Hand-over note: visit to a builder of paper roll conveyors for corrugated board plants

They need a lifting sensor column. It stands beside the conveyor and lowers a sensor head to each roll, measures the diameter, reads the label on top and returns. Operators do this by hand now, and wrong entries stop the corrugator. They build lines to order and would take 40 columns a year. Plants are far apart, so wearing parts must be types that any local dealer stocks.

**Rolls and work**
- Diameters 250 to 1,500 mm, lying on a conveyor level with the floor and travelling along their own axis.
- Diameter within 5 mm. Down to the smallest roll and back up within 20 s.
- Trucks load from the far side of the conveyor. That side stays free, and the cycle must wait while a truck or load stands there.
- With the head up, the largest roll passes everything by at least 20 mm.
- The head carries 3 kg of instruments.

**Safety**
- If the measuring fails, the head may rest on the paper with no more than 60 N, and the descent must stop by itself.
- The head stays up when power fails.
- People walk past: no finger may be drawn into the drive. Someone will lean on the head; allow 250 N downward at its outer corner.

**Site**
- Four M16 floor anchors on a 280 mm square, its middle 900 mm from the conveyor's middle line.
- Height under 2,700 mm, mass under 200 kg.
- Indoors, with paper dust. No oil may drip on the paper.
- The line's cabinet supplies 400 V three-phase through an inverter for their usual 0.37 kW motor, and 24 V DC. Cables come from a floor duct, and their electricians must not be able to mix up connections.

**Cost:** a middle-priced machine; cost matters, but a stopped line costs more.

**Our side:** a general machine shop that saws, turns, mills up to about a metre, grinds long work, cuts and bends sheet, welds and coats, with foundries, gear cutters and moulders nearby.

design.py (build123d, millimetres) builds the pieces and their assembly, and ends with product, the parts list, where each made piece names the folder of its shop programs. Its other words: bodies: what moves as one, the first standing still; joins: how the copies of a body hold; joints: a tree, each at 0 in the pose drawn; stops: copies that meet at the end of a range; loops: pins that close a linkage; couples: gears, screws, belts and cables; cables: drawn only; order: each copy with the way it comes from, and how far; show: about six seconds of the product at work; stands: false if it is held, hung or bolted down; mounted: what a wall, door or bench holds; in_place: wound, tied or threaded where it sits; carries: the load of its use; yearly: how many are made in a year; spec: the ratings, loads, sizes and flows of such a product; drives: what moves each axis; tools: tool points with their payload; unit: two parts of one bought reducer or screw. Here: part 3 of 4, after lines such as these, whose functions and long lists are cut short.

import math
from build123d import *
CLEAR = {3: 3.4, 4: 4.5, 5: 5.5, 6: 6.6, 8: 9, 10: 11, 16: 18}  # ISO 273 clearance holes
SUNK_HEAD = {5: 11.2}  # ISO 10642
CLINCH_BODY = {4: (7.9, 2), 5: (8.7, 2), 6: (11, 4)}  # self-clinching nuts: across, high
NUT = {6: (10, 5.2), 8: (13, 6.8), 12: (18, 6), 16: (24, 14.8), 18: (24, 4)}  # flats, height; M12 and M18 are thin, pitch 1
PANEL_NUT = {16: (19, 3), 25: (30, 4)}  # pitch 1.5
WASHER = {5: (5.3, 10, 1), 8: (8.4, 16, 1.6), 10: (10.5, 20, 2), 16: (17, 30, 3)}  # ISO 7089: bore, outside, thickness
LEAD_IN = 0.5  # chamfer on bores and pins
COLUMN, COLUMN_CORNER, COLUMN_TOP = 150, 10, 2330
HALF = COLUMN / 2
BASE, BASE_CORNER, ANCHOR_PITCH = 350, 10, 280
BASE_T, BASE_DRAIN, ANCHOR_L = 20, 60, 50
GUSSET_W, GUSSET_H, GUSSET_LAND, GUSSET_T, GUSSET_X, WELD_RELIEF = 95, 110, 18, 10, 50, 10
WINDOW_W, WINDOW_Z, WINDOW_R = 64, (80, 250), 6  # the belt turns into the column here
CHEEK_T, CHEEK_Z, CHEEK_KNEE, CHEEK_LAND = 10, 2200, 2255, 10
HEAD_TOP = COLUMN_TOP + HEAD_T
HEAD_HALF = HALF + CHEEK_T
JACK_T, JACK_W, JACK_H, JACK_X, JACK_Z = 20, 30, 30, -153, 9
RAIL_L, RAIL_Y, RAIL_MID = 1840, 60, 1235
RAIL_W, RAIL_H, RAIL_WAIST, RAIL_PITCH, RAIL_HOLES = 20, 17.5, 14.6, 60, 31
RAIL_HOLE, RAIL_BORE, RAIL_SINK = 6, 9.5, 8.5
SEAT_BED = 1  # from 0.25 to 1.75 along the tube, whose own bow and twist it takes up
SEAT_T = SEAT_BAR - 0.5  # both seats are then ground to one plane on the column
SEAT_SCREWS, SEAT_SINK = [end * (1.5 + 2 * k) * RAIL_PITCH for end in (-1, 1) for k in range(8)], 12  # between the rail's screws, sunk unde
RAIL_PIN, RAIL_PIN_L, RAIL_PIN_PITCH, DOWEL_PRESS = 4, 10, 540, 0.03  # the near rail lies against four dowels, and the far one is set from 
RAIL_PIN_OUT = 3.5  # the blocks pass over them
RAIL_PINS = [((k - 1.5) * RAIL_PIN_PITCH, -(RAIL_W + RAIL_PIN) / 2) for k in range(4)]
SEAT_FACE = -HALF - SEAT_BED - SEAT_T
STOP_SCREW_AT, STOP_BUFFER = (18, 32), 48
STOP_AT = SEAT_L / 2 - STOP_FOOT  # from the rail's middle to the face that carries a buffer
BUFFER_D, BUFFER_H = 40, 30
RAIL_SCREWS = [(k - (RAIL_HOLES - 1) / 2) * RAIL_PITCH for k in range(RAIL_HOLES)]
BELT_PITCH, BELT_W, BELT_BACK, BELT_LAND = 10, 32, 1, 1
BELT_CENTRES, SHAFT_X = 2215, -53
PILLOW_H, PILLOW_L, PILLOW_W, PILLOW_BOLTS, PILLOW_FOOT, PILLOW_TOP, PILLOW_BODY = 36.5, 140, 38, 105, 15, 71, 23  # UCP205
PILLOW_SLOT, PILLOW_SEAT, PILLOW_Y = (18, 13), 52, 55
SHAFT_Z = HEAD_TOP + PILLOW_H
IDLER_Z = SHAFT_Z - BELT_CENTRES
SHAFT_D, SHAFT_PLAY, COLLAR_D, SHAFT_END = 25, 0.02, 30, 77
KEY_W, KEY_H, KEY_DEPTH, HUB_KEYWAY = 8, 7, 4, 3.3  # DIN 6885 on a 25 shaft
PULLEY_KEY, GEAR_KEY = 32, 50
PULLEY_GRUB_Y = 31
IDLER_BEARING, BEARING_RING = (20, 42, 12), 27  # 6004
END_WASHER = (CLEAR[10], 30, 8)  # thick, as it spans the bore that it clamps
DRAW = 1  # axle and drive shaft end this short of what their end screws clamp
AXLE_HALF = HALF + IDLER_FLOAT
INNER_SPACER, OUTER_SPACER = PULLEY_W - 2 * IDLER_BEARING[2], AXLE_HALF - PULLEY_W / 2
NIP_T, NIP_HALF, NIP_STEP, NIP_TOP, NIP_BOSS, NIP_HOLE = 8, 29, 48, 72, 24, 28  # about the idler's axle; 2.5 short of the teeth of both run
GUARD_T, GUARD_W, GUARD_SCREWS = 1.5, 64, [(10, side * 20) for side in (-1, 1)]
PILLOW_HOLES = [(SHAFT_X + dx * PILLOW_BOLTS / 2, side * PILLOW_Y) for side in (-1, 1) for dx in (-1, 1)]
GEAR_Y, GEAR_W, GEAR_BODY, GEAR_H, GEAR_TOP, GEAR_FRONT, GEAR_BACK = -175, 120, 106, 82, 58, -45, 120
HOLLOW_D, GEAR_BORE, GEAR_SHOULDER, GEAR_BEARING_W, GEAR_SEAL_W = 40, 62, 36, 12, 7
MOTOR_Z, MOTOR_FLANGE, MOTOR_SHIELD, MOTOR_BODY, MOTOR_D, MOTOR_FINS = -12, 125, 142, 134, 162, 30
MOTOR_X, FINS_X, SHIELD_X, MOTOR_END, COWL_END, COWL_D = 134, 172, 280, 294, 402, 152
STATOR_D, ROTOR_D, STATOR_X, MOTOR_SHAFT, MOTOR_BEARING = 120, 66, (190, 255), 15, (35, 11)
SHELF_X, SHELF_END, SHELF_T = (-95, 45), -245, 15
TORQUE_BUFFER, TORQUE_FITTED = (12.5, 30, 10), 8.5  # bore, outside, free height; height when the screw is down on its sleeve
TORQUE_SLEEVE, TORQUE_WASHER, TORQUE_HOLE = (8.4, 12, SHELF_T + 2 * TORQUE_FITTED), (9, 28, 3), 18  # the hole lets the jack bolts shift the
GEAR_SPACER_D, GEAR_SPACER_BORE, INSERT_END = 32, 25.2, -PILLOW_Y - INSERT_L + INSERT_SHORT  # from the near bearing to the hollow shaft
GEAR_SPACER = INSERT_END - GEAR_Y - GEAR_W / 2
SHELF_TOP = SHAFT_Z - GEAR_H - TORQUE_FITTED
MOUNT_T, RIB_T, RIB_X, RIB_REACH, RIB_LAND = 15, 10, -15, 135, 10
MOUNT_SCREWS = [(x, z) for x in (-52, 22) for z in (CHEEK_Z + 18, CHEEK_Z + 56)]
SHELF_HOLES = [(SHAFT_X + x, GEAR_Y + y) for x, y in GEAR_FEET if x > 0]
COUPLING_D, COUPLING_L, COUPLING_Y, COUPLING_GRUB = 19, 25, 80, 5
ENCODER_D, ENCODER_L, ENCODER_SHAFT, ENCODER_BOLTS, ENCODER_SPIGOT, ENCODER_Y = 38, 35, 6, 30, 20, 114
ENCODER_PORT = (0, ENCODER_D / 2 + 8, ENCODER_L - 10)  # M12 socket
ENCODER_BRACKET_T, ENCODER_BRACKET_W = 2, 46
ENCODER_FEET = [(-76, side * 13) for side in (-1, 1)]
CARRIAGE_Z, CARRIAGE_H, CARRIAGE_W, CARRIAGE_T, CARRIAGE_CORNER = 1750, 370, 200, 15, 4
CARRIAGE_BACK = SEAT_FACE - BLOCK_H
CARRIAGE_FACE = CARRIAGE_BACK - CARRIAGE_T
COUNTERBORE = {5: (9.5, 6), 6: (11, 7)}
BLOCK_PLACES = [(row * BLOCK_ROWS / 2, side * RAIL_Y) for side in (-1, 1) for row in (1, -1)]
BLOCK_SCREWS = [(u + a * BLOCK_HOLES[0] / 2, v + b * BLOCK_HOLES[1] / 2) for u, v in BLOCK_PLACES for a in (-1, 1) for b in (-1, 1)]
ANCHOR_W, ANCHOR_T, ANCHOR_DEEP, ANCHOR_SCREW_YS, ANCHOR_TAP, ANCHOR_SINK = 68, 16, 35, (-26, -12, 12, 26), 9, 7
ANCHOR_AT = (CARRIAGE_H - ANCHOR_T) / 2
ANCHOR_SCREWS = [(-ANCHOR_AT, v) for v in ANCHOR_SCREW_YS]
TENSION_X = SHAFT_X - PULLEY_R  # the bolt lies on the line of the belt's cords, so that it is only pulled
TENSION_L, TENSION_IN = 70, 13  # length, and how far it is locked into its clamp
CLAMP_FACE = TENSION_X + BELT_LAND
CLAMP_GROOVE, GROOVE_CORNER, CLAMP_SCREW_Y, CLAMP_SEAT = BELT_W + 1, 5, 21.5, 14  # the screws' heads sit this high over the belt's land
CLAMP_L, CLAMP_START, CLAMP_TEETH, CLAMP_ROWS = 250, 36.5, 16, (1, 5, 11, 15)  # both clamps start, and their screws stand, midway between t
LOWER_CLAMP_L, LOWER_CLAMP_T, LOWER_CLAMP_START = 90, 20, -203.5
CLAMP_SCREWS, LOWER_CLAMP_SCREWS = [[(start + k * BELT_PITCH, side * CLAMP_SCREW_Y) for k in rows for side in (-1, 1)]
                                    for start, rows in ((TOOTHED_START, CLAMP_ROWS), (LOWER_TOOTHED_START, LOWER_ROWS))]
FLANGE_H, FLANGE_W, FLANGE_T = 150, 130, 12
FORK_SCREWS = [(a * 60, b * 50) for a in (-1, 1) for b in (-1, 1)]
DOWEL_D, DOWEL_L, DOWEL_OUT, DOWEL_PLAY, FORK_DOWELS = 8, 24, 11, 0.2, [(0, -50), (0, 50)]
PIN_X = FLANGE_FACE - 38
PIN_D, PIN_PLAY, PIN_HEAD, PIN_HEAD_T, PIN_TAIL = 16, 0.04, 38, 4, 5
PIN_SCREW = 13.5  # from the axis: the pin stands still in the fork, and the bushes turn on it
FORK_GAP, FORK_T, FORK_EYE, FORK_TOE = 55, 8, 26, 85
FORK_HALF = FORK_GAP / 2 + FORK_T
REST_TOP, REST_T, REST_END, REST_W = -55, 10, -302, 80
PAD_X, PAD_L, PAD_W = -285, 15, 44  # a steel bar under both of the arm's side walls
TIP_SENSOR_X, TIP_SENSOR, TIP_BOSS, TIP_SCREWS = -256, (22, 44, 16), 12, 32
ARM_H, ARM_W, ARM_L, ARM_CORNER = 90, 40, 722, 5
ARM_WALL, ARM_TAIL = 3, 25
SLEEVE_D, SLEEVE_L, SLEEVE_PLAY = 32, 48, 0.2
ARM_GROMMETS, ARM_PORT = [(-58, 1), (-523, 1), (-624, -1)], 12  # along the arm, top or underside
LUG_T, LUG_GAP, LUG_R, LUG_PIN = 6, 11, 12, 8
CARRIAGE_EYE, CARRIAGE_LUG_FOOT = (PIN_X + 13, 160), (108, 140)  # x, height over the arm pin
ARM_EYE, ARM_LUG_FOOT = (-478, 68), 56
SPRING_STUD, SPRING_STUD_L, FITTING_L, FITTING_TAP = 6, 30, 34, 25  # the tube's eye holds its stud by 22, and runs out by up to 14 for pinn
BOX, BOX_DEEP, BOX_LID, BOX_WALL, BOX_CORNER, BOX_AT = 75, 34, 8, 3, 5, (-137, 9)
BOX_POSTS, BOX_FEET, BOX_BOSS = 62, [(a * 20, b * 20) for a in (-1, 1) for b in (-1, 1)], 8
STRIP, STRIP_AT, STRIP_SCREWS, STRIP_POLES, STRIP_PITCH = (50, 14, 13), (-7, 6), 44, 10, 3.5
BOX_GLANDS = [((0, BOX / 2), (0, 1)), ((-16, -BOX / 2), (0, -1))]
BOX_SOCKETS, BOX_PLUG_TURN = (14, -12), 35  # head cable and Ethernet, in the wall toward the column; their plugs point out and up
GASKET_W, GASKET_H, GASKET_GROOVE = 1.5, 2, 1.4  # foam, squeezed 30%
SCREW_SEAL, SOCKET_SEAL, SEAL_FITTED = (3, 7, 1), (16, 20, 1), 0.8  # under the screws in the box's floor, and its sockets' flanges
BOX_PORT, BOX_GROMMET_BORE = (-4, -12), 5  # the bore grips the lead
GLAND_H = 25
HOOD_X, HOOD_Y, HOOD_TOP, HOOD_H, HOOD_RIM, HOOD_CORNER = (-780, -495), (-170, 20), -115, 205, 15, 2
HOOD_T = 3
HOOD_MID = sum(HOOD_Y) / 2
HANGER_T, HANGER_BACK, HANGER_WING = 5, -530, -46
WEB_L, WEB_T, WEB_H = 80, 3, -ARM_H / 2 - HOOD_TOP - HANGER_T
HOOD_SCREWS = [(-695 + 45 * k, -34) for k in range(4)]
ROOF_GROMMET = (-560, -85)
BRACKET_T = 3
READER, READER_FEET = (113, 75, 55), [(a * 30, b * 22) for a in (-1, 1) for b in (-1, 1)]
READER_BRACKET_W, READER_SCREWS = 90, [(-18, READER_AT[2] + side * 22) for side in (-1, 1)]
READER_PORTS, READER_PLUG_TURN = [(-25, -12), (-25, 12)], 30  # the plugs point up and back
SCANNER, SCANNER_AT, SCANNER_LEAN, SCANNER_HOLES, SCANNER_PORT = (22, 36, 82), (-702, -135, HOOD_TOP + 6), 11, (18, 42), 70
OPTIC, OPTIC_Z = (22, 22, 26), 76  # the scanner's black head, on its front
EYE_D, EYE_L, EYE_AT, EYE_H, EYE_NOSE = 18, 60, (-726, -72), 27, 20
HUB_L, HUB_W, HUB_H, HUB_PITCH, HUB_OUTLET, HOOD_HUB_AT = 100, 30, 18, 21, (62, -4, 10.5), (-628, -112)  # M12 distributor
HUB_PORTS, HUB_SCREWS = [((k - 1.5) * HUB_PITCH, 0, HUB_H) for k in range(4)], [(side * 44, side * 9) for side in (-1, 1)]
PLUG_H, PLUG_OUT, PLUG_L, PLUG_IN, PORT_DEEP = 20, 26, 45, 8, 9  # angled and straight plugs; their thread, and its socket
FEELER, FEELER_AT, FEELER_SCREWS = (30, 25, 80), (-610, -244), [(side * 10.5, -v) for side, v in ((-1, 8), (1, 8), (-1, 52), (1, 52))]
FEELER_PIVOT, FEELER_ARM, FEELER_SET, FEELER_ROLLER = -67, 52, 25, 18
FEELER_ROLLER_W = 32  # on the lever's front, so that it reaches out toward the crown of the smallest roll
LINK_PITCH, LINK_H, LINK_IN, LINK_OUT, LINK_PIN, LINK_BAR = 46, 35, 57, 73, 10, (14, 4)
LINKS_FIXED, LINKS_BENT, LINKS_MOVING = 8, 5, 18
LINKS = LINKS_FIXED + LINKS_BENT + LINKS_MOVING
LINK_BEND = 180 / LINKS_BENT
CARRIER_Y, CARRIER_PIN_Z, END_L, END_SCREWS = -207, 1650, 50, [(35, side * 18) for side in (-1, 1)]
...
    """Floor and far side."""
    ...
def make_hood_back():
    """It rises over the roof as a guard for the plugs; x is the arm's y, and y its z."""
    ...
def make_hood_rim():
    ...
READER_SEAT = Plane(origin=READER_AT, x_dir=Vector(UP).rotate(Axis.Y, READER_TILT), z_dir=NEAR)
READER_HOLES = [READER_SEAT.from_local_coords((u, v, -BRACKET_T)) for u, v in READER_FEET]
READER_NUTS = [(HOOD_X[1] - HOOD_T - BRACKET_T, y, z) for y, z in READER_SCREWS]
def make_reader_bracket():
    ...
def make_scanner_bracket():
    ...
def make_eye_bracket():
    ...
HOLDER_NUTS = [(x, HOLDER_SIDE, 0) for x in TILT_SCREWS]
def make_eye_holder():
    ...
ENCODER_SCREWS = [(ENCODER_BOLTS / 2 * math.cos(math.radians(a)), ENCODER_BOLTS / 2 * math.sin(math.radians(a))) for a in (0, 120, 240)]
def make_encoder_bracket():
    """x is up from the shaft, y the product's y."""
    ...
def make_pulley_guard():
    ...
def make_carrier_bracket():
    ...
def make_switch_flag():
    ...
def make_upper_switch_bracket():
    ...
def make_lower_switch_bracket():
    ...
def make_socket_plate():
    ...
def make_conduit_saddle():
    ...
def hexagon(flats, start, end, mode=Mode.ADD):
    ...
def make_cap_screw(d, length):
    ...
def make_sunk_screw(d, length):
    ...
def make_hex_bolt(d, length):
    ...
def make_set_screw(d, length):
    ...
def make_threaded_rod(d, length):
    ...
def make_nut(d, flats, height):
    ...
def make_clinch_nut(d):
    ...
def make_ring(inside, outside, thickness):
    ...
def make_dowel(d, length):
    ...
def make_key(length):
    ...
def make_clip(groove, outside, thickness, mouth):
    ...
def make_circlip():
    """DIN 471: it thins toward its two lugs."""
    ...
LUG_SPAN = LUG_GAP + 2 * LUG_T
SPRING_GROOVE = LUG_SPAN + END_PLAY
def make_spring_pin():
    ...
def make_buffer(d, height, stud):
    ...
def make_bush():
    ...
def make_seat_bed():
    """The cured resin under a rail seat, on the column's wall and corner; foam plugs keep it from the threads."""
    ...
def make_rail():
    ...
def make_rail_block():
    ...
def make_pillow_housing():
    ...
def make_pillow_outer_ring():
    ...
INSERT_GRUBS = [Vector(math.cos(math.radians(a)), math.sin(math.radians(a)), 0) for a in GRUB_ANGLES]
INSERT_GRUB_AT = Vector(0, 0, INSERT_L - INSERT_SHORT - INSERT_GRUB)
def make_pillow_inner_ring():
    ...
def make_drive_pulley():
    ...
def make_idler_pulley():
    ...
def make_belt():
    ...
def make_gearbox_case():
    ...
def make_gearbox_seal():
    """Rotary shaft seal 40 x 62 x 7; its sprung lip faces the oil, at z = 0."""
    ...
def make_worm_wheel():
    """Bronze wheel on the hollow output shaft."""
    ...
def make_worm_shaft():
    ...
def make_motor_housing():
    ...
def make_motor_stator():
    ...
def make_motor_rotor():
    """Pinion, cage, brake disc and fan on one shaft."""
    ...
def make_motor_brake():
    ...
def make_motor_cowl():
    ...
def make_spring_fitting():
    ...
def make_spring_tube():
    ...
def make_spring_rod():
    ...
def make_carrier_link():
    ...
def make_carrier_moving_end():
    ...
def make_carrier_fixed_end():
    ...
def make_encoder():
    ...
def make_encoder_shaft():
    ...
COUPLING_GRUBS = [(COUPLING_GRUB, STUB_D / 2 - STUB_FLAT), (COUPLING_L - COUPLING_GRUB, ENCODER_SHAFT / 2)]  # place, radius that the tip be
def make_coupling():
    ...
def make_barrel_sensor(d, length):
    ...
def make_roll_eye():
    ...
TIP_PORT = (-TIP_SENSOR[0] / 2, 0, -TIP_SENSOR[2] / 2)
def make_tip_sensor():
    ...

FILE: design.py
def make_reader():
    with BuildPart() as reader:
        Box(*READER, align=ON_BASE)
        fillet(reader.edges().filter_by(Axis.X), 5)
        lens = Plane(origin=(-READER[0] / 2, 0, READER[2] / 2), z_dir=FRONT)
        with BuildSketch(Plane.YZ.offset(-READER[0] / 2)):  # the lamp's window
            with Locations((0, READER[2] / 2)):
                RectangleRounded(READER[1] - 10, READER[2] - 10, 4)
        extrude(amount=2, mode=Mode.SUBTRACT)
        rod(lens, 32, -2, 8)
        rod(lens, 26, 5, 8, Mode.SUBTRACT)
        bore(on(0, READER_FEET), DOWN, 4, 8)
        bore(on(READER[2], READER_PORTS), UP, 12, PORT_DEEP)
    return reader.part


def make_scanner():
    with BuildPart() as scanner:
        Box(*SCANNER, align=ON_BASE)
        fillet(scanner.edges().filter_by(Axis.Y), 4)
        slab((-SCANNER[0] / 2, 1.5 - SCANNER[0] / 2), (-12, 12), (24, 58), Mode.SUBTRACT)  # window
        bore([(0, SCANNER[1] / 2, h) for h in SCANNER_HOLES], FAR, 4, PLASTIC_TAP)
        bore([(0, SCANNER[1] / 2, SCANNER_PORT)], FAR, 12, PORT_DEEP)
    return scanner.part


def make_scanner_optic():
    with BuildPart() as optic:
        Box(*OPTIC, align=(Align.MAX, Align.CENTER, Align.CENTER))
        fillet(optic.edges().filter_by(Axis.X), 3)
        bore([(-OPTIC[0], 0, 0)], FRONT, OPTIC[1] - 6, 2)  # lens
    return optic.part


def make_feeler_switch():
    """Its back lies on y = 0 and its top on z = 0; the lever's shaft looks to the front."""
    w, t, h = FEELER
    with BuildPart() as switch:
        slab((-w / 2, w / 2), (-t, 0), (-58, 0))
        fillet(switch.edges().filter_by(Axis.Y), 2)
        slab((-11, 11), (-t + 1.5, -1.5), (-h, -58))
        slab((-6, 6), (-t - 1.5, -t), (-46, -14))  # terminal cover
        bore([(u, -t, v) for u, v in FEELER_SCREWS], NEAR, CLEAR[4], t)
        bore([(0, -t / 2, 0)], UP, 16, 9)
        bore([(-11, -t / 2, FEELER_PIVOT)], FRONT, 7.1, 16)
    return switch.part


def make_feeler_lever():
    """Hangs along -z from its shaft, which lies along x."""
    with BuildPart() as lever:
        rod(ALONG_X, 7, -22, 4.9)
        rod(ALONG_X, 15, -23, -16)
        slab((-21, -18), (-5, 5), (-FEELER_ARM, 9))
        rod(Plane(origin=(0, 0, -FEELER_ARM), z_dir=BACK), FEELER_ROLLER, -21 - FEELER_ROLLER_W, -21)
    return lever.part


def make_distributor(socket=False):
    """Its trunk cable is moulded on, or is plugged into an M16 socket."""
    with BuildPart() as hub:
        Box(HUB_L, HUB_W, HUB_H, align=ON_BASE)
        fillet(hub.edges().filter_by(Axis.Z), 3)
        rod(Plane(origin=HUB_OUTLET, z_dir=FRONT), 20 if socket else 14, 0, HUB_OUTLET[0] - HUB_L / 2)
        if socket:
            bore([HUB_OUTLET], BACK, 16, PORT_DEEP)
        bore(HUB_PORTS, UP, 12, PORT_DEEP)
        bore(on(HUB_H, HUB_SCREWS), UP, CLEAR[4], HUB_H)
    return hub.part


def make_sensor_plug():
    """M12, angled: the cable leaves along x."""
    with BuildPart() as plug:
        rod(Plane.XY, 13, 10, PLUG_H + 7)
        fillet(plug.edges().filter_by(GeomType.CIRCLE).sort_by(Axis.Z)[-1], 3)
        rod(Plane.XY, 15, 0, 10)
        rod(Plane.XY, 12, -PLUG_IN, 0)
        rod(Plane(origin=(0, 0, PLUG_H), z_dir=BACK), 10, 0, PLUG_OUT)
    return plug.part


def make_straight_plug(d):
    """Its gland grips one round cable."""
    with BuildPart() as plug:
        rod(Plane.XY, d + 2, 0, PLUG_L)
        chamfer(plug.edges().filter_by(GeomType.CIRCLE).sort_by(Axis.Z)[-1], 1.5)
        rod(Plane.XY, d + 3, 0, 10)
        rod(Plane.XY, d, -PLUG_IN, 0)
    return plug.part


def make_panel_socket():
    """M12, with its lead moulded on; the panel's back lies on z = 0."""
    with BuildPart() as socket:
        rod(Plane.XY, 16, -SOCKET_TAIL, SOCKET_FACE)
        chamfer(socket.edges().filter_by(GeomType.CIRCLE), LEAD_IN)
        rod(Plane.XY, SOCKET_FLANGE[0], -SOCKET_FLANGE[1], 0)
        bore([(0, 0, SOCKET_FACE)], UP, 12, PORT_DEEP)
    return socket.part


def make_motor_socket():
    """M23, with a gland for the motor's cable; the panel's back lies on z = 0."""
    with BuildPart() as socket:
        rod(Plane.XY, POWER_THREAD, -POWER_TAIL, POWER_FACE)
        chamfer(socket.edges().filter_by(GeomType.CIRCLE), 2 * LEAD_IN)
        rod(Plane.XY, 25, 0, SOCKET_FACE)
        hexagon(PANEL_NUT[25][0], -PANEL_NUT[25][1], 0)
        bore([(0, 0, POWER_FACE)], UP, POWER_THREAD - 4, POWER_IN)
    return socket.part

def make_line_plug():
    """M23; its nut goes over the socket."""
    with BuildPart() as plug:
        rod(Plane.XY, POWER_PLUG[0] - 4, 0, POWER_PLUG[1] - POWER_IN)
        chamfer(plug.edges().filter_by(GeomType.CIRCLE).sort_by(Axis.Z)[-1], 3)
        rod(Plane.XY, POWER_PLUG[0], -POWER_IN, POWER_IN)
        bore([(0, 0, -POWER_IN)], DOWN, POWER_THREAD, POWER_IN)
    return plug.part


def make_floor_elbow(d):
    """It grips a conduit or cable that comes along x, and turns it down into the floor's duct."""
    mouth, knee = (0, 0, d / 2 + ELBOW_LIFT), (ELBOW_L, 0, d / 2 + ELBOW_LIFT)
    with BuildPart() as elbow:
        with BuildLine() as way:
            FilletPolyline(mouth, knee, (ELBOW_L, 0, 0), radius=d / 2 + ELBOW_LIFT - 1)
        with BuildSketch(Plane(origin=mouth, z_dir=BACK)):
            Circle(d / 2 + ELBOW_WALL)
            Circle(d / 2, mode=Mode.SUBTRACT)
        sweep(path=way.line)
        with BuildSketch(Plane.XY), Locations((ELBOW_L, 0)):
            Circle(d / 2 + ELBOW_COLLAR[0])
            Circle(d / 2 + ELBOW_WALL / 2, mode=Mode.SUBTRACT)
        extrude(amount=ELBOW_COLLAR[1])
    return elbow.part


TIE_BESIDE = (CONDUIT_D + LEAD_D) / 2


def make_cable_tie():
    """Drawn shut round the black conduit and the lead beside it, which run along x."""
    with BuildPart() as tie:
        with BuildSketch(Plane.YZ):
            SlotCenterPoint((TIE_BESIDE - CONDUIT_D / 2, 0), (0, 0), CONDUIT_D + 2 * (TIE_T - TIE_BITE))
            with Locations((0, CONDUIT_D / 2)):
                Rectangle(8, 5.6, align=(Align.MIN, Align.MIN))
            SlotCenterPoint((TIE_BESIDE - CONDUIT_D / 2, 0), (0, 0), CONDUIT_D - 2 * TIE_BITE, mode=Mode.SUBTRACT)
        extrude(amount=TIE_W / 2, both=True)
    return tie.part


BOX_CORNERS = [(a * BOX_POSTS / 2, b * BOX_POSTS / 2) for a in (-1, 1) for b in (-1, 1)]
STRIP_HOLES = [(STRIP_AT[0] + side * STRIP_SCREWS / 2, STRIP_AT[1]) for side in (-1, 1)]
BOX_FLOOR, STRIP_TAP, STRIP_FOOT = 8, 7, 2


def box_opening():
    with BuildSketch() as opening:
        Rectangle(BOX - 2 * BOX_WALL, BOX - 2 * BOX_WALL)
        with Locations(*BOX_CORNERS):
            Rectangle(9, 9, mode=Mode.SUBTRACT)
    return opening.sketch


def make_box_gasket():
    """It runs along the middle of the wall, and inside the lid's screws."""
    land = (BOX_WALL - GASKET_W) / 2
    outside, inside = [offset(box_opening(), reach, kind=Kind.INTERSECTION, mode=Mode.PRIVATE) for reach in (land + GASKET_W, land)]
    with BuildPart() as gasket:
        with BuildSketch(Plane.XY.offset(GASKET_GROOVE - GASKET_H)):
            add(outside)
            add(inside, mode=Mode.SUBTRACT)
        extrude(amount=GASKET_H)
    return gasket.part


def make_terminal_box():
    with BuildPart() as box:
        with BuildSketch():
            RectangleRounded(BOX, BOX, BOX_CORNER)
        extrude(amount=BOX_DEEP)
        with BuildSketch(Plane.XY.offset(BOX_WALL)):
            add(box_opening())
        extrude(amount=BOX_DEEP, mode=Mode.SUBTRACT)
        with Locations(STRIP_AT):  # pad for the terminals
            Box(*STRIP[:2], BOX_FLOOR, align=ON_BASE)
        bore(on(BOX_DEEP, BOX_CORNERS), UP, 3, 10)
        bore(on(BOX_FLOOR, STRIP_HOLES), UP, 3, STRIP_TAP)
        bore(on(BOX_WALL, BOX_FEET), UP, CLEAR[3], BOX_WALL)
        bore(on(BOX_WALL, [BOX_PORT]), UP, ARM_PORT, BOX_WALL)
        bore([(BOX / 2, v, BOX_DEEP / 2) for v in BOX_SOCKETS], BACK, 16 + SOCKET_PLAY, BOX_WALL)
        for place, way in BOX_GLANDS:
            entry = Plane(origin=(*place, BOX_DEEP / 2), z_dir=(*way, 0))
            rod(entry, 20, -BOX_BOSS, -BOX_WALL)
            rod(entry, 16, -BOX_BOSS, 0, Mode.SUBTRACT)
    return box.part


def make_box_lid():
    groove = make_box_gasket()
    with BuildPart() as lid:
        with BuildSketch():
            RectangleRounded(BOX, BOX, BOX_CORNER)
        extrude(amount=BOX_LID)
        fillet(lid.edges().group_by(Axis.Z)[-1], 1.5)
        Box(BOX - 22, BOX - 22, BOX_LID - BOX_WALL, align=ON_BASE, mode=Mode.SUBTRACT)
        with Locations(*on(BOX_LID, BOX_CORNERS)):
            CounterBoreHole(CLEAR[3] / 2, 3.2, 4)
        add(groove, mode=Mode.SUBTRACT)
    return lid.part


def make_terminal_strip():
    with BuildPart() as strip:
        with Locations(STRIP_AT):
            Box(STRIP[0], STRIP[1], STRIP_FOOT, align=ON_BASE)
            Box(STRIP_POLES * STRIP_PITCH + 1, STRIP[1], STRIP[2], align=ON_BASE)
        bore(on(STRIP_FOOT, STRIP_HOLES), UP, CLEAR[3], STRIP_FOOT)
        with Locations((*STRIP_AT, STRIP[2])), GridLocations(STRIP_PITCH, STRIP[1] / 2, STRIP_POLES, 2):
            Hole(1.2, 3)
    return strip.part


def make_gland():
    with BuildPart() as gland:
        rod(Plane.XY, 21.2, 5.5, GLAND_H)
        fillet(gland.edges().filter_by(GeomType.CIRCLE).sort_by(Axis.Z)[-1], 4)
        rod(Plane.XY, 15.2, 0, 5.5)
        rod(Plane.XY, 16, -8, 0)
        hexagon(19, 0, 3.5)
        Hole(5.25)
    return gland.part


def make_grommet(hole, wall, clear):
    """Its inner lip is tapered, so that it can be pushed in from outside."""
    with BuildPart() as grommet:
        rod(Plane.XY, hole + 5, 0, 2)
        fillet(grommet.edges().sort_by(Axis.Z)[-1], 1)
        rod(Plane.XY, hole, -wall, 0)
        with Locations((0, 0, -wall)):
            Cone(hole / 2 - 1, hole / 2 + 0.8, 2.5, align=HANGING)
        Hole(clear / 2)
    return grommet.part


def make_cable_clip(d):
    """P-clip; its screw is at the origin."""
    middle = (d / 2 + CLIP_REACH, d / 2 + CLIP_BAND)
    with BuildPart() as clip:
        with BuildSketch(Plane.XZ):
            with Locations(middle):
                Circle(d / 2 + CLIP_BAND)
            with Locations((-6, 0)):
                Rectangle(middle[0] + 6, 2, align=(Align.MIN, Align.MIN))
            with Locations(middle):
                Circle(d / 2, mode=Mode.SUBTRACT)
        extrude(amount=CLIP_W / 2, both=True)
        bore([(0, 0, 2)], UP, CLEAR[4], 2)
    return clip.part


def make_ring_terminal():
    """The wire leaves along x."""
    with BuildPart() as terminal:
        with BuildSketch():
            Circle(RING_B / 2)
            with Locations((RING_B / 4, 0)):
                Rectangle(RING_B / 2 + 0.2, RING_B)
            Circle(RING_HOLE / 2, mode=Mode.SUBTRACT)
        extrude(amount=RING_T)
        with BuildSketch(Plane.YZ.offset(RING_B / 2)):  # the flat palm opens into the tube
            with Locations((0, RING_T / 2)):
                RectangleRounded(RING_B, RING_T, 0.2 * RING_T)
        with BuildSketch(Plane.YZ.offset(RING_END - RING_BARREL)):
            with Locations((0, RING_TUBE / 2)):
                RectangleRounded(RING_TUBE, RING_TUBE, RING_TUBE / 2 - 0.02)
        loft()
        tube = Plane(origin=(0, 0, RING_TUBE / 2), z_dir=BACK)
        rod(tube, RING_TUBE, RING_END - RING_BARREL, RING_END)
        rod(tube, RING_INNER, RING_END - RING_BARREL, RING_END, Mode.SUBTRACT)
        with Locations((RING_END - RING_BARREL + 1.3, 0, RING_TUBE)):
            Cylinder(0.8, RING_TUBE, mode=Mode.SUBTRACT)  # to see that the wire is home
    return terminal.part


# ================================================================ places
def facing(x, y=0, z=0, up=1):
    """For what lies against the column's front: x is up (or down), z looks along the arm."""
    return at((x, y, z), FRONT, (0, 0, up))


def beside(y, x=0, z=0):
    """For an upright plate whose far face is at y."""
    return at((x, y, z), NEAR, BACK)


def on_shaft(y, z=SHAFT_Z, side=1):
    return at((SHAFT_X, y, z), (0, side, 0), UP)


def point(place, p):
    return (place * Pos(*p)).position


def heading(place, way):
    return point(place, way) - place.position


def carrier_bends(steps):
    """The angle in each joint of the carrier when the carriage stands so many double pitches above its drawn place."""
    first = LINKS_FIXED - steps
    return [LINK_BEND if first < k < first + LINKS_BENT else LINK_BEND / 2 if k in (first, first + LINKS_BENT) else 0 for k in range(LINKS)]


CARRIAGE = facing(CARRIAGE_BACK, 0, CARRIAGE_Z)
ARM = Pos(PIN_X, 0, CARRIAGE_Z)
GEAR = Pos(SHAFT_X, GEAR_Y, SHAFT_Z)
BOX_PLACE = ARM * beside(-ARM_W / 2, *BOX_AT)
FEELER_PLACE = ARM * Pos(FEELER_AT[0], HOOD_Y[0], FEELER_AT[1])
LEVER_PLACE = FEELER_PLACE * Pos(0, -FEELER[1] / 2, FEELER_PIVOT) * Rot(-FEELER_SET, 0, 0)
SCANNER_PLACE = ARM * Pos(*SCANNER_AT) * Rot(0, -SCANNER_LEAN, 0)
HOOD_HUB = ARM * Pos(*HOOD_HUB_AT, HOOD_TOP) * Rot(0, 0, 90)
COLUMN_HUB = at((HALF, COLUMN_HUB_Y, COLUMN_HUB_Z), BACK, DOWN)
SEATS = [facing(-HALF - SEAT_BED, side * RAIL_Y, RAIL_MID, side) for side in (-1, 1)]
STOPS = [facing(SEAT_FACE, side * RAIL_Y, RAIL_MID + end * STOP_AT, end) for end in (1, -1) for side in (-1, 1)]
CLAMP, LOWER_CLAMP = facing(CLAMP_FACE, 0, CARRIAGE_Z + CLAMP_START), facing(CLAMP_FACE, 0, CARRIAGE_Z + LOWER_CLAMP_START, -1)
INSERTS = [on_shaft(side * PILLOW_Y, side=side) for side in (-1, 1)]
TORQUE_FEET = [at((x, y, SHAFT_Z - GEAR_H), DOWN) for x, y in SHELF_HOLES]
EYE_FOOT = ARM * Pos(*EYE_AT, HOOD_TOP)
EYE = EYE_FOOT * Pos(0, 0, EYE_H)
TIP_PLACE = Pos(TIP_SENSOR_X, 0, CARRIAGE_Z + REST_TOP - REST_T)
ANCHORS = [(a * ANCHOR_PITCH / 2, b * ANCHOR_PITCH / 2) for a in (-1, 1) for b in (-1, 1)]
SPRING_ROOT = Vector(CARRIAGE_EYE[0], 0, CARRIAGE_Z + CARRIAGE_EYE[1])
SPRING_TIP = point(ARM, (ARM_EYE[0], 0, ARM_EYE[1]))
SPRING_WAY = (SPRING_TIP - SPRING_ROOT).normalized()
LINK_PLACES, joint = [], Pos(FIXED_X, CARRIER_Y, FIXED_PIN_Z) * Rot(0, 90, 0)
FIXED_END = joint
for bend in carrier_bends(0):
    LINK_PLACES.append(joint * Rot(0, bend, 0))
    joint = LINK_PLACES[-1] * Pos(LINK_PITCH, 0, 0)
MOVING_END = joint
COLUMN_PLUGS, HOOD_PLUGS = [[hub * Pos(*p) * Rot(0, 0, 90) for p in HUB_PORTS] for hub in (COLUMN_HUB, HOOD_HUB)]
READER_PLACE = ARM * Location(READER_SEAT)
READER_PLUGS = [READER_PLACE * Pos(u, v, READER[2]) * Rot(0, 0, -READER_PLUG_TURN) for u, v in READER_PORTS]
SCANNER_PLUG = SCANNER_PLACE * at((0, SCANNER[1] / 2, SCANNER_PORT), FAR, DOWN)
BOX_GLAND_PLACES = [BOX_PLACE * at((*place, BOX_DEEP / 2), (*way, 0), UP) for place, way in BOX_GLANDS]
FEELER_GLAND = FEELER_PLACE * Pos(0, -FEELER[1] / 2, 0)
TIP_PLUG, ENCODER_PLUG = TIP_PLACE * at(TIP_PORT, FRONT, FAR), on_shaft(ENCODER_Y) * at(ENCODER_PORT, FAR, FRONT)
BOX_SOCKET_PLACES = [BOX_PLACE * at((BOX / 2 - BOX_WALL - SEAL_FITTED, v, BOX_DEEP / 2), BACK, UP) for v in BOX_SOCKETS]
HEAD_PLUG, DATA_PLUG = [place * Pos(0, 0, SOCKET_FACE) * Rot(0, 0, -BOX_PLUG_TURN) for place in BOX_SOCKET_PLACES]
MOTOR_SOCKET, ENCODER_SOCKET, HEAD_SOCKET, DATA_SOCKET = [at((PANEL_X + x, y, PANEL_Z), DOWN, BACK) for x, y, _ in PANEL_SOCKETS]
SOCKET_NUTS = [(place, BRACKET_T) for place in (ENCODER_SOCKET, HEAD_SOCKET, DATA_SOCKET)] + [(place, SEAL_FITTED + BOX_WALL) for place in BOX_SOCKET_PLACES]
LINE_PLUGS = [MOTOR_SOCKET * Pos(0, 0, POWER_FACE), *[place * Pos(0, 0, SOCKET_FACE) for place in (ENCODER_SOCKET, HEAD_SOCKET, DATA_SOCKET)],
              COLUMN_HUB * at(HUB_OUTLET, BACK)]
CLIPS = {run: [at(p, BACK, (0, run[1], 0)) for p in row] for run, row in CLIP_SCREWS.items()}
ELBOWS = [Pos(x, y, 0) * Rot(0, 0, turn) for x, y, turn in FLOOR_ENDS]
TIE_PLACES = [Pos(x, y, CONDUIT_D / 2 + TIE_T - TIE_BITE) * Rot(0, 0, turn) for x, y, turn in TIES]
EARTH = at(EARTH_AT, NEAR, DOWN)
EARTH_RING = EARTH * Pos(0, 0, WASHER[5][2])

if __name__ == "__main__":
    cap = {size: make_cap_screw(*size) for size in [(3, 6), (3, 8), (3, 12), (4, 6), (4, 8), (4, 10), (4, 12), (4, 25), (4, 30), (5, 8), (5, 10), (5, 12),
        (5, 16), (5, 22), (6, 12), (6, 16), (6, 20), (6, 35), (8, 25), (8, 45), (10, 25), (10, 30)]}
    gusset, jack, stop, rail, block = make_foot_gusset(), make_jack_block(), make_stop_bracket(), make_rail(), make_rail_block()
    fork_cheek, link, axle_collar, hanger_web = make_fork_cheek(), make_carrier_link(), make_axle_collar(), make_hanger_web()
    carriage_lug, arm_lug, saddle, bush, nip_guard = make_carriage_lug(), make_arm_lug(), make_conduit_saddle(), make_bush(), make_nip_guard()
    housing, outer_ring, inner_ring = make_pillow_housing(), make_pillow_outer_ring(), make_pillow_inner_ring()
    buffer, gland, grommet = make_buffer(BUFFER_D, BUFFER_H, 8), make_gland(), make_grommet(GROMMET_HOLE, ARM_WALL, GROMMET_BORE)
    switch, spring_pin, e_clip = make_barrel_sensor(SWITCH_D, SWITCH_L), make_spring_pin(), make_clip(6, 12, 0.7, 5.3)
    plug, straight_plug, socket, panel_nut = make_sensor_plug(), make_straight_plug(12), make_panel_socket(), make_nut(16, *PANEL_NUT[16])
    clip, elbow, tie = {d: make_cable_clip(d) for d in (CLIP_D, CONDUIT_D, LEAD_D)}, make_floor_elbow(CONDUIT_D), make_cable_tie()
    nut, washer, clinch_nut = {d: make_nut(d, *NUT[d]) for d in NUT}, {d: make_ring(*WASHER[d]) for d in WASHER}, {d: make_clinch_nut(d) for d in CLINCH_BODY}
    pillow_bolt, jack_bolt, tension_bolt = make_hex_bolt(10, 30), make_hex_bolt(8, 40), make_threaded_rod(8, TENSION_L)
    grub, small_grub, dowel, stud = make_set_screw(6, 6), make_set_screw(4, 5), make_dowel(DOWEL_D, DOWEL_L), make_dowel(16, ANCHOR_L)
    rail_dowel, seat_bed, seat_screw = make_dowel(RAIL_PIN, RAIL_PIN_L), make_seat_bed(), make_sunk_screw(5, 16)
    idler_inner = make_ring(IDLER_BEARING[0], BEARING_RING, IDLER_BEARING[2])
    idler_outer = make_ring(BEARING_RING + 0.1, *IDLER_BEARING[1:])
    gear_bearing, gear_seal = make_ring(HOLLOW_D + 0.06, GEAR_BORE, GEAR_BEARING_W), make_gearbox_seal()
    motor_bearing, end_washer, socket_seal = make_ring(MOTOR_SHAFT + 0.06, *MOTOR_BEARING), make_end_washer(), make_ring(*SOCKET_SEAL)
    torque_buffer, torque_sleeve, torque_washer, screw_seal = [make_ring(*size) for size in (TORQUE_BUFFER, TORQUE_SLEEVE, TORQUE_WASHER, SCREW_SEAL)]
    squeeze = (TORQUE_BUFFER[2] - TORQUE_FITTED) / 2
    jack_head = SHAFT_X - PILLOW_L / 2 - 40
    assembly = Compound(children=[
        Location() * make_base_plate(),  # Base plate-1
        Location() * make_column_foot(),  # Column foot-1
        Location() * make_column(),  # Column-1
        facing(-HALF, 0, BASE_T) * make_foot_plate(),  # Foot plate-1
        *[at((x - side * GUSSET_T / 2, side * HALF, BASE_T), (side, 0, 0), (0, side, 0)) * gusset for side in (-1, 1) for x in (-GUSSET_X, GUSSET_X)],  # Foot gusset
        SEATS[0] * make_datum_rail_seat(),  # Datum rail seat-1
        SEATS[1] * make_rail_seat(),  # Rail seat-1
        *[place * Pos(0, 0, -SEAT_BED) * seat_bed for place in SEATS],  # Seat bed
        *[place * Pos(u, 0, SEAT_T - (SEAT_SINK - SUNK_HEAD[5]) / 2) * seat_screw for place in SEATS for u in SEAT_SCREWS],  # Seat screw
        *[SEATS[0] * Pos(u, v, SEAT_T + RAIL_PIN_OUT - RAIL_PIN_L) * rail_dowel for u, v in RAIL_PINS],  # Rail dowel
        beside(-HALF, 0, CHEEK_Z) * make_motor_cheek(),  # Motor cheek-1
        beside(HEAD_HALF, 0, CHEEK_Z) * make_encoder_cheek(),  # Encoder cheek-1
        Pos(0, 0, COLUMN_TOP) * make_head_plate(),  # Head plate-1
        *[Pos(JACK_X, side * PILLOW_Y, HEAD_TOP) * jack for side in (-1, 1)],  # Jack block
        *[Pos(x, y, 0) * stud for x, y in ANCHORS],  # Floor anchor
        *[Pos(x, y, BASE_T) * washer[16] for x, y in ANCHORS],  # Anchor washer
        *[Pos(x, y, BASE_T + WASHER[16][2]) * nut[16] for x, y in ANCHORS],  # Anchor nut
        *[place * Pos(0, 0, SEAT_T) * rail for place in SEATS],  # Rail
        *[place * Pos(u, 0, SEAT_T + RAIL_H - RAIL_SINK) * cap[5, 16] for place in SEATS for u in RAIL_SCREWS],  # Rail screw
        *[place * stop for place in STOPS],  # Stop bracket
        *[place * Pos(*p) * cap[6, 16] for place in STOPS for p in STOP_HOLES],  # Stop screw
        *[place * at((0, 0, STOP_BUFFER), FRONT) * buffer for place in STOPS],  # Buffer
        *[Pos(SHAFT_X, side * PILLOW_Y, HEAD_TOP) * housing for side in (-1, 1)],  # Pillow block
        *[place * outer_ring for place in INSERTS],  # Pillow outer ring
        *[place * inner_ring for place in INSERTS],  # Pillow inner ring
        *[place * at(INSERT_GRUB_AT + way * ((SHAFT_D - SHAFT_PLAY) / 2 + 6), way) * grub for place in INSERTS for way in INSERT_GRUBS],  # Bearing set screw
        *[Pos(x, y, HEAD_TOP + PILLOW_FOOT) * washer[10] for x, y in PILLOW_HOLES],  # Pillow washer
        *[Pos(x, y, HEAD_TOP + PILLOW_FOOT + WASHER[10][2]) * pillow_bolt for x, y in PILLOW_HOLES],  # Pillow bolt
        *[at((jack_head, side * PILLOW_Y, HEAD_TOP + JACK_Z), FRONT, FAR) * jack_bolt for side in (-1, 1)],  # Jack bolt
        *[at((JACK_X, side * PILLOW_Y, HEAD_TOP + JACK_Z), FRONT, FAR) * nut[8] for side in (-1, 1)],  # Jack nut
        on_shaft(0) * make_drive_shaft(),  # Drive shaft-1
        at((SHAFT_X, 0, SHAFT_Z + SHAFT_D / 2 - KEY_DEPTH), UP, FAR) * make_key(PULLEY_KEY),  # Pulley key-1
        at((SHAFT_X, GEAR_Y, SHAFT_Z + SHAFT_D / 2 - KEY_DEPTH), UP, FAR) * make_key(GEAR_KEY),  # Gearbox key-1
        on_shaft(0) * make_drive_pulley(),  # Drive pulley-1
        at((SHAFT_X + (SHAFT_D - SHAFT_PLAY) / 2 + 6, PULLEY_GRUB_Y, SHAFT_Z), BACK) * grub,  # Pulley set screw-1
        on_shaft(INSERT_END - GEAR_SPACER / 2) * make_gearbox_spacer(),  # Gearbox spacer-1
        on_shaft(SHAFT_START - DRAW, side=-1) * end_washer,  # Shaft washer-1
        on_shaft(SHAFT_START - DRAW - END_WASHER[2], side=-1) * cap[10, 30],  # Shaft screw-1
        on_shaft(0, IDLER_Z) * make_idler_axle(),  # Idler axle-1
        on_shaft(0, IDLER_Z) * make_idler_pulley(),  # Idler pulley-1
        *[on_shaft(side * INNER_SPACER / 2, IDLER_Z, side) * idler_inner for side in (-1, 1)],  # Idler inner ring
        *[on_shaft(side * INNER_SPACER / 2, IDLER_Z, side) * idler_outer for side in (-1, 1)],  # Idler outer ring
        on_shaft(0, IDLER_Z) * make_inner_spacer(),  # Inner spacer-1
        *[beside(y, SHAFT_X, IDLER_Z) * nip_guard for y in (NIP_T - WINDOW_W / 2, WINDOW_W / 2)],  # Nip guard
        beside(0, SHAFT_X, IDLER_Z) * make_nip_filler(),  # Nip filler-1
        at((SHAFT_X, 0, SHAFT_Z), NEAR, FRONT) * make_upper_nip_filler(),  # Upper nip filler-1
        *[on_shaft(side * HALF, IDLER_Z, side) * axle_collar for side in (-1, 1)],  # Axle collar
        on_shaft(AXLE_HALF - OUTER_SPACER / 2, IDLER_Z) * make_outer_spacer(),  # Outer spacer-1
        *[on_shaft(side * AXLE_HALF, IDLER_Z, side) * end_washer for side in (-1, 1)],  # Axle washer
        *[on_shaft(side * (AXLE_HALF + END_WASHER[2]), IDLER_Z, side) * cap[10, 25] for side in (-1, 1)],  # Axle screw
        beside(BELT_W / 2, SHAFT_X, SHAFT_Z) * make_belt(),  # Belt-1
        Pos(0, 0, HEAD_TOP) * make_pulley_guard(),  # Pulley guard-1
        *[Pos(x, y, HEAD_TOP + GUARD_T) * cap[5, 10] for x, y in GUARD_SCREWS],  # Guard screw
        beside(-HEAD_HALF, 0, CHEEK_Z) * make_motor_mount(),  # Motor mount-1
        Pos(0, 0, SHELF_TOP - SHELF_T) * make_motor_shelf(),  # Motor shelf-1
        at((RIB_X + RIB_T / 2, -HEAD_HALF - MOUNT_T, CHEEK_Z), FRONT, NEAR) * make_motor_rib(),  # Motor rib-1
        *[beside(-HEAD_HALF - MOUNT_T, x, z) * washer[8] for x, z in MOUNT_SCREWS],  # Mount washer
        *[beside(-HEAD_HALF - MOUNT_T - WASHER[8][2], x, z) * cap[8, 25] for x, z in MOUNT_SCREWS],  # Mount screw
        *[place * Pos(0, 0, z - squeeze) * torque_buffer for z in (0, TORQUE_FITTED + SHELF_T) for place in TORQUE_FEET],  # Torque buffer
        *[place * torque_sleeve for place in TORQUE_FEET],  # Torque sleeve
        *[place * Pos(0, 0, TORQUE_SLEEVE[2]) * torque_washer for place in TORQUE_FEET],  # Torque washer
        *[place * Pos(0, 0, TORQUE_SLEEVE[2] + TORQUE_WASHER[2]) * cap[8, 45] for place in TORQUE_FEET],  # Gearbox screw
        GEAR * make_gearbox_case(),  # Gearbox case-1
        GEAR * make_worm_wheel(),  # Worm wheel-1
        GEAR * make_worm_shaft(),  # Worm shaft-1
        *[on_shaft(GEAR_Y + side * GEAR_SHOULDER, side=side) * gear_bearing for side in (-1, 1)],  # Gearbox bearing
        *[on_shaft(GEAR_Y + side * (GEAR_W / 2 - GEAR_SEAL_W - 2), side=side) * gear_seal for side in (-1, 1)],  # Gearbox seal
        GEAR * make_motor_housing(),  # Motor housing-1
        GEAR * make_motor_stator(),  # Motor stator-1
        GEAR * make_motor_rotor(),  # Motor rotor-1
        *[GEAR * at((x, 0, MOTOR_Z), BACK) * motor_bearing for x in (MOTOR_X, MOTOR_END - MOTOR_BEARING[1])],  # Motor bearing
        GEAR * make_motor_brake(),  # Motor brake-1
        GEAR * make_motor_cowl(),  # Motor cowl-1
        on_shaft(COUPLING_Y) * make_coupling(),  # Coupling-1
        *[Pos(SHAFT_X, COUPLING_Y + y, SHAFT_Z + r + 5) * small_grub for y, r in COUPLING_GRUBS],  # Coupling set screw
        at((SHAFT_X, 0, SHAFT_Z), FRONT, UP) * make_encoder_bracket(),  # Encoder bracket-1
        on_shaft(ENCODER_Y) * make_encoder(),  # Encoder-1
        on_shaft(ENCODER_Y) * make_encoder_shaft(),  # Encoder shaft-1
        *[at((SHAFT_X + v, ENCODER_Y - ENCODER_BRACKET_T, SHAFT_Z + u), NEAR) * cap[3, 6] for u, v in ENCODER_SCREWS],  # Encoder screw
        *[at((SHAFT_X + v, HEAD_HALF + ENCODER_BRACKET_T, SHAFT_Z + u), FAR) * washer[5] for u, v in ENCODER_FEET],  # Encoder bracket washer
        *[at((SHAFT_X + v, HEAD_HALF + ENCODER_BRACKET_T + WASHER[5][2], SHAFT_Z + u), FAR) * cap[5, 10] for u, v in ENCODER_FEET],  # Encoder bracket screw

        *[facing(SEAT_FACE, v, CARRIAGE_Z + u) * block for u, v in BLOCK_PLACES],  # Rail block
        CARRIAGE * make_carriage_plate(),  # Carriage plate-1
        *[at((CARRIAGE_FACE, y, CARRIAGE_Z), NEAR, UP) * carriage_lug for y in (-LUG_GAP / 2, LUG_GAP / 2 + LUG_T)],  # Carriage lug
        *[CARRIAGE * Pos(u, v, CARRIAGE_T - COUNTERBORE[6][1]) * cap[6, 16] for u, v in BLOCK_SCREWS],  # Block screw
        CARRIAGE * Pos(-ANCHOR_AT, 0, 0) * make_belt_anchor(),  # Belt anchor-1
        *[CARRIAGE * at((u, v, ANCHOR_SINK - ANCHOR_DEEP), DOWN) * cap[6, 35] for u, v in ANCHOR_SCREWS],  # Belt anchor screw
        LOWER_CLAMP * at((TENSION_IN - TENSION_L, 0, BELT_LAND), FRONT) * tension_bolt,  # Tension bolt-1
        *[at((TENSION_X, 0, CARRIAGE_Z - ANCHOR_AT + face * ANCHOR_T / 2), (0, 0, face), FAR) * nut[8] for face in (-1, 1)],  # Tension nut
        CLAMP * make_belt_clamp(),  # Belt clamp-1
        CLAMP * make_toothed_plate(),  # Toothed plate-1
        LOWER_CLAMP * make_lower_belt_clamp(),  # Lower belt clamp-1
        LOWER_CLAMP * make_lower_toothed_plate(),  # Lower toothed plate-1
        *[place * Pos(u, v, CLAMP_SEAT) * cap[5, 22] for place, row in ((CLAMP, CLAMP_SCREWS), (LOWER_CLAMP, LOWER_CLAMP_SCREWS)) for u, v in row],  # Clamp screw
        *[CARRIAGE * Pos(u, v, CARRIAGE_T - COUNTERBORE[6][1]) * cap[6, 20] for u, v in TAIL_HOLES],  # Clamp tail screw
        CARRIAGE * Pos(*TAIL_DOWEL_AT, -DOWEL_OUT) * dowel,  # Clamp dowel-1
        *[CARRIAGE * Pos(u, v, CARRIAGE_T + DOWEL_OUT - DOWEL_L) * dowel for u, v in FORK_DOWELS],  # Fork dowel
        CARRIAGE * Pos(0, 0, CARRIAGE_T) * make_fork_flange(),  # Fork flange-1
        *[beside(y, PIN_X, CARRIAGE_Z) * fork_cheek for y in (-FORK_GAP / 2, FORK_HALF)],  # Fork cheek
        Pos(0, 0, CARRIAGE_Z + REST_TOP - REST_T) * make_arm_rest(),  # Arm rest-1
        *[CARRIAGE * Pos(u, v, CARRIAGE_T + FLANGE_T) * cap[10, 25] for u, v in FORK_SCREWS],  # Fork screw
        Pos(PAD_X, 0, CARRIAGE_Z + REST_TOP) * make_arm_pad(),  # Arm pad-1
        TIP_PLACE * make_tip_sensor(),  # Tip sensor-1
        *[at((x, y, CARRIAGE_Z + REST_TOP - REST_T - TIP_SENSOR[2]), DOWN) * cap[4, 25] for x, y in TIP_TAPS],  # Tip sensor screw
        at((PIN_X, -FORK_HALF, CARRIAGE_Z), FAR, DOWN) * make_arm_pin(),  # Arm pin-1
        beside(-FORK_HALF - PIN_HEAD_T, PIN_X, CARRIAGE_Z - PIN_SCREW) * cap[4, 10],  # Arm pin screw-1
        at((PIN_X, PIN_GROOVE - FORK_HALF + 0.05, CARRIAGE_Z), FAR) * make_circlip(),  # Arm circlip-1
        Pos(0, 0, CARRIAGE_Z + FLAG_AT) * make_switch_flag(),  # Switch flag-1
        *[CARRIAGE * at(p, FAR) * Pos(0, 0, FLAG_T) * cap[4, 10] for p in FLAG_TAPS],  # Flag screw
        CARRIAGE * Pos(0, 0, CARRIAGE_T) * make_carrier_bar(),  # Carrier bar-1
        *[CARRIAGE * Pos(u, v, CARRIAGE_T + BAR_T) * cap[6, 16] for u, v in BAR_SCREWS],  # Carrier bar screw
        ARM * make_arm(),  # Arm-1
        ARM * at((0, 0, 0), FAR) * make_arm_sleeve(),  # Arm sleeve-1
        *[ARM * at((0, side * SLEEVE_L / 2, 0), (0, side, 0)) * bush for side in (-1, 1)],  # Arm bush
        *[ARM * beside(y, ARM_EYE[0], ARM_H / 2) * arm_lug for y in (-LUG_GAP / 2, LUG_GAP / 2 + LUG_T)],  # Arm lug
        ARM * make_hood_hanger(),  # Hood hanger-1
        *[ARM * beside(y, -ARM_L, HOOD_TOP + HANGER_T) * hanger_web for y in (WEB_T - ARM_W / 2, ARM_W / 2)],  # Hanger web
        at(SPRING_ROOT, FAR, SPRING_WAY) * make_spring_tube(),  # Gas spring tube-1
        at(SPRING_TIP, FAR, SPRING_WAY) * make_spring_rod(),  # Gas spring rod-1
        at(SPRING_ROOT, FAR, SPRING_WAY) * make_spring_fitting(),  # Eye fitting-1
        at(SPRING_ROOT + SPRING_WAY * FITTING_L, SPRING_WAY, FAR) * nut[SPRING_STUD],  # Fitting nut-1
        *[at(eye - Vector(0, LUG_SPAN / 2, 0), FAR) * spring_pin for eye in (SPRING_ROOT, SPRING_TIP)],  # Spring pin
        *[at(eye + Vector(0, SPRING_GROOVE - LUG_SPAN / 2 + 0.02, 0), FAR, DOWN) * e_clip for eye in (SPRING_ROOT, SPRING_TIP)],  # Spring clip
        BOX_PLACE * make_terminal_box(),  # Terminal box-1
        *[BOX_PLACE * Pos(u, v, BOX_WALL) * screw_seal for u, v in BOX_FEET],  # Box screw seal
        *[BOX_PLACE * Pos(u, v, BOX_WALL + SEAL_FITTED) * cap[3, 8] for u, v in BOX_FEET],  # Box screw
        BOX_PLACE * Pos(*BOX_PORT, BOX_WALL) * make_grommet(ARM_PORT, BOX_WALL + ARM_WALL, BOX_GROMMET_BORE),  # Box grommet-1
        BOX_PLACE * Pos(0, 0, BOX_FLOOR) * make_terminal_strip(),  # Terminal strip-1
        *[BOX_PLACE * Pos(u, v, BOX_FLOOR + STRIP_FOOT) * cap[3, 8] for u, v in STRIP_HOLES],  # Strip screw
        BOX_PLACE * Pos(0, 0, BOX_DEEP) * make_box_lid(),  # Box lid-1
        BOX_PLACE * Pos(0, 0, BOX_DEEP) * make_box_gasket(),  # Box gasket-1
        *[BOX_PLACE * Pos(u, v, BOX_DEEP + BOX_LID - 4) * cap[3, 12] for u, v in BOX_CORNERS],  # Lid screw
        *[place * gland for place in [*BOX_GLAND_PLACES, FEELER_GLAND]],  # Gland
        *[ARM * place * grommet for place in [*[at((x, 0, side * ARM_H / 2), (0, 0, side)) for x, side in ARM_GROMMETS], Pos(*ROOF_GROMMET, HOOD_TOP)]],  # Grommet
        ARM * make_hood_shell(),  # Hood shell-1
        ARM * make_hood_floor(),  # Hood floor-1
        ARM * at((HOOD_X[1] - HOOD_T, 0, 0), BACK, FAR) * make_hood_back(),  # Hood back-1
        ARM * at((HOOD_X[0], HOOD_MID, HOOD_TOP - HOOD_H / 2), BACK, FAR) * make_hood_rim(),  # Hood rim-1
        *[ARM * Pos(x, y, HOOD_TOP + HANGER_T) * cap[6, 12] for x, y in HOOD_SCREWS],  # Hood screw
        *[ARM * at((x, y, HOOD_TOP - HOOD_T), DOWN) * clinch_nut[6] for x, y in HOOD_SCREWS],  # Hood nut
        *[ARM * at((x, y, HOOD_TOP - HOOD_T), DOWN) * clinch_nut[4] for x, y in ROOF_NUTS],  # Roof nut
        *[ARM * at(p, FAR) * clinch_nut[4] for p in FEELER_NUTS],  # Feeler nut
        ARM * make_reader_bracket(),  # Reader bracket-1
        *[ARM * at(p, FRONT) * clinch_nut[5] for p in READER_NUTS],  # Reader bracket nut
        READER_PLACE * make_reader(),  # Reader-1
        *[ARM * at(p, FAR) * cap[4, 8] for p in READER_HOLES],  # Reader screw
        *[ARM * at((HOOD_X[1], y, z), BACK) * cap[5, 8] for y, z in READER_SCREWS],  # Reader bracket screw
        ARM * Pos(SCANNER_AT[0], SCANNER_SIDE, HOOD_TOP) * make_scanner_bracket(),  # Scanner bracket-1
        SCANNER_PLACE * make_scanner(),  # Scanner-1
        SCANNER_PLACE * Pos(-SCANNER[0] / 2, 0, OPTIC_Z) * make_scanner_optic(),  # Scanner optic-1
        *[SCANNER_PLACE * at((0, SCANNER[1] / 2 + BRACKET_T, h), FAR) * cap[4, 12] for h in SCANNER_HOLES],  # Scanner screw
        EYE_FOOT * make_eye_bracket(),  # Eye bracket-1
        EYE * make_eye_holder(),  # Eye holder-1
        *[EYE * at(p, NEAR) * clinch_nut[4] for p in HOLDER_NUTS],  # Eye holder nut
        *[EYE * at(p, FAR) * Pos(0, 0, 2 * BRACKET_T) * cap[4, 10] for p in HOLDER_NUTS],  # Eye holder screw
        EYE * at((-EYE_NOSE, 0, 0), BACK) * make_barrel_sensor(EYE_D, EYE_L),  # Edge eye-1
        *[EYE * at((x, 0, 0), way, UP) * nut[18] for x, way in ((-BRACKET_T, FRONT), (0, BACK))],  # Eye nut
        *[ARM * Pos(x, y, HOOD_TOP + BRACKET_T) * cap[4, 8] for x, y in ROOF_NUTS[:4]],  # Roof screw
        HOOD_HUB * make_distributor(),  # Distributor-1
        COLUMN_HUB * make_distributor(socket=True),  # Switch distributor-1
        *[place * Pos(u, v, HUB_H) * cap[4, 25] for place in (HOOD_HUB, COLUMN_HUB) for u, v in HUB_SCREWS],  # Distributor screw
        *[place * plug for place in [*COLUMN_PLUGS, *HOOD_PLUGS, READER_PLUGS[0], SCANNER_PLUG, TIP_PLUG]],  # Sensor plug
        *[place * plug for place in (READER_PLUGS[1], DATA_PLUG)],  # Data plug
        HEAD_PLUG * plug,  # Head plug-1
        ENCODER_PLUG * plug,  # Encoder plug-1
        FEELER_PLACE * make_feeler_switch(),  # Feeler switch-1
        LEVER_PLACE * make_feeler_lever(),  # Feeler lever-1
        *[FEELER_PLACE * at((u, -FEELER[1], v), NEAR) * cap[4, 30] for u, v in FEELER_SCREWS],  # Feeler screw
        Pos(0, 0, FIXED_Z) * make_carrier_bracket(),  # Carrier bracket-1
        *[beside(-HALF - FIXED_T, x, z) * cap[5, 12] for x, z in FIXED_SCREWS],  # Carrier bracket screw
        FIXED_END * make_carrier_fixed_end(),  # Carrier fixed end-1
        *[place * link for place in LINK_PLACES],  # Carrier link
        MOVING_END * make_carrier_moving_end(),  # Carrier moving end-1
        *[place * at((way * u, v, way * (LINK_H / 2 - LINK_BAR[1])), (0, 0, -way)) * cap[5, 10] for place, way in ((FIXED_END, -1), (MOVING_END, 1)) for u, v in END_SCREWS],  # Carrier end screw
        Pos(0, 0, UPPER_Z) * make_upper_switch_bracket(),  # Upper switch bracket-1
        Pos(0, 0, LOWER_Z) * make_lower_switch_bracket(),  # Lower switch bracket-1
        *[at((x, HALF + SWITCH_T, z0 + z), FAR) * cap[5, 10] for z0 in (UPPER_Z, LOWER_Z) for x, z in SWITCH_FEET],  # Switch bracket screw
        *[at((SWITCH_NOSE, SWITCH_Y, z), BACK) * switch for z in SWITCH_ZS],  # Travel switch
        *[at((x, SWITCH_Y, z), way, FAR) * nut[12] for x, way in ((SWITCH_X, FRONT), (SWITCH_X + SWITCH_T, BACK)) for z in SWITCH_ZS],  # Switch nut
        Pos(SWITCH_X + SWITCH_T, ROLL_EYE_Y, LOWER_Z) * make_roll_eye(),  # Roll eye-1
        *[at((SWITCH_X, ROLL_EYE_Y, LOWER_Z + side * ROLL_EYE_SCREWS / 2), FRONT) * cap[4, 12] for side in (-1, 1)],  # Roll eye screw
        Pos(PANEL_X, 0, PANEL_Z) * make_socket_plate(),  # Socket plate-1
        *[beside(-HALF - BRACKET_T, PANEL_X + x, PANEL_Z + z) * cap[5, 8] for x, z in PANEL_SCREWS],  # Socket plate screw
        MOTOR_SOCKET * make_motor_socket(),  # Motor socket-1
        MOTOR_SOCKET * Pos(0, 0, BRACKET_T) * make_nut(25, *PANEL_NUT[25]),  # Motor socket nut-1
        ENCODER_SOCKET * socket,  # Encoder socket-1
        *[place * socket for place in (HEAD_SOCKET, BOX_SOCKET_PLACES[0])],  # Head socket
        *[place * socket for place in (DATA_SOCKET, BOX_SOCKET_PLACES[1])],  # Data socket
        *[place * Pos(0, 0, t) * panel_nut for place, t in SOCKET_NUTS],  # Socket nut
        *[place * Pos(0, 0, (SEAL_FITTED - SOCKET_SEAL[2]) / 2) * socket_seal for place in BOX_SOCKET_PLACES],  # Socket seal
        *[beside(-HALF, 0, z) * saddle for z in SADDLE_ZS],  # Conduit saddle
        *[beside(-HALF - SADDLE_T, x, z) * cap[4, 6] for z in SADDLE_ZS for x in SADDLE_SCREWS],  # Saddle screw
        *[place * clip[CLIP_D] for place in CLIPS[SWITCH_RUN]],  # Cable clip
        *[place * clip[CONDUIT_D] for place in CLIPS[MOTOR_RUN]],  # Conduit clip
        *[place * clip[LEAD_D] for place in CLIPS[ENCODER_RUN] + CLIPS[TRUNK_RUN]],  # Lead clip
        *[place * Pos(0, 0, 2) * cap[4, 8] for row in CLIPS.values() for place in row],  # Clip screw
        EARTH * washer[5],  # Earth washer-1
        EARTH_RING * make_ring_terminal(),  # Earth terminal-1
        EARTH_RING * Pos(0, 0, RING_T) * cap[5, 8],  # Earth screw-1
        LINE_PLUGS[0] * make_line_plug(),  # Line plug-1
        LINE_PLUGS[1] * straight_plug,  # Encoder line plug-1
        LINE_PLUGS[2] * straight_plug,  # Head line plug-1
        LINE_PLUGS[3] * straight_plug,  # Data line plug-1
        LINE_PLUGS[4] * make_straight_plug(16),  # Switch line plug-1
        *[place * elbow for place in ELBOWS[:3]],  # Conduit elbow
        ELBOWS[3] * make_floor_elbow(LEAD_D),  # Lead elbow-1
        *[place * tie for place in TIE_PLACES],  # Cable tie
    ])


# ================================================================ the product
def one(*names):
    return [f"{name}-1" for name in names]


def many(name, count, first=1):
    return [f"{name}-{k}" for k in range(first, first + count)]


def xyz(v):
    return [round(c, 4) for c in v]


def made(folder, material="mild steel S235", finish="#f0b41e paint"):
    return {"folder": folder, "material": material, "finish": finish}
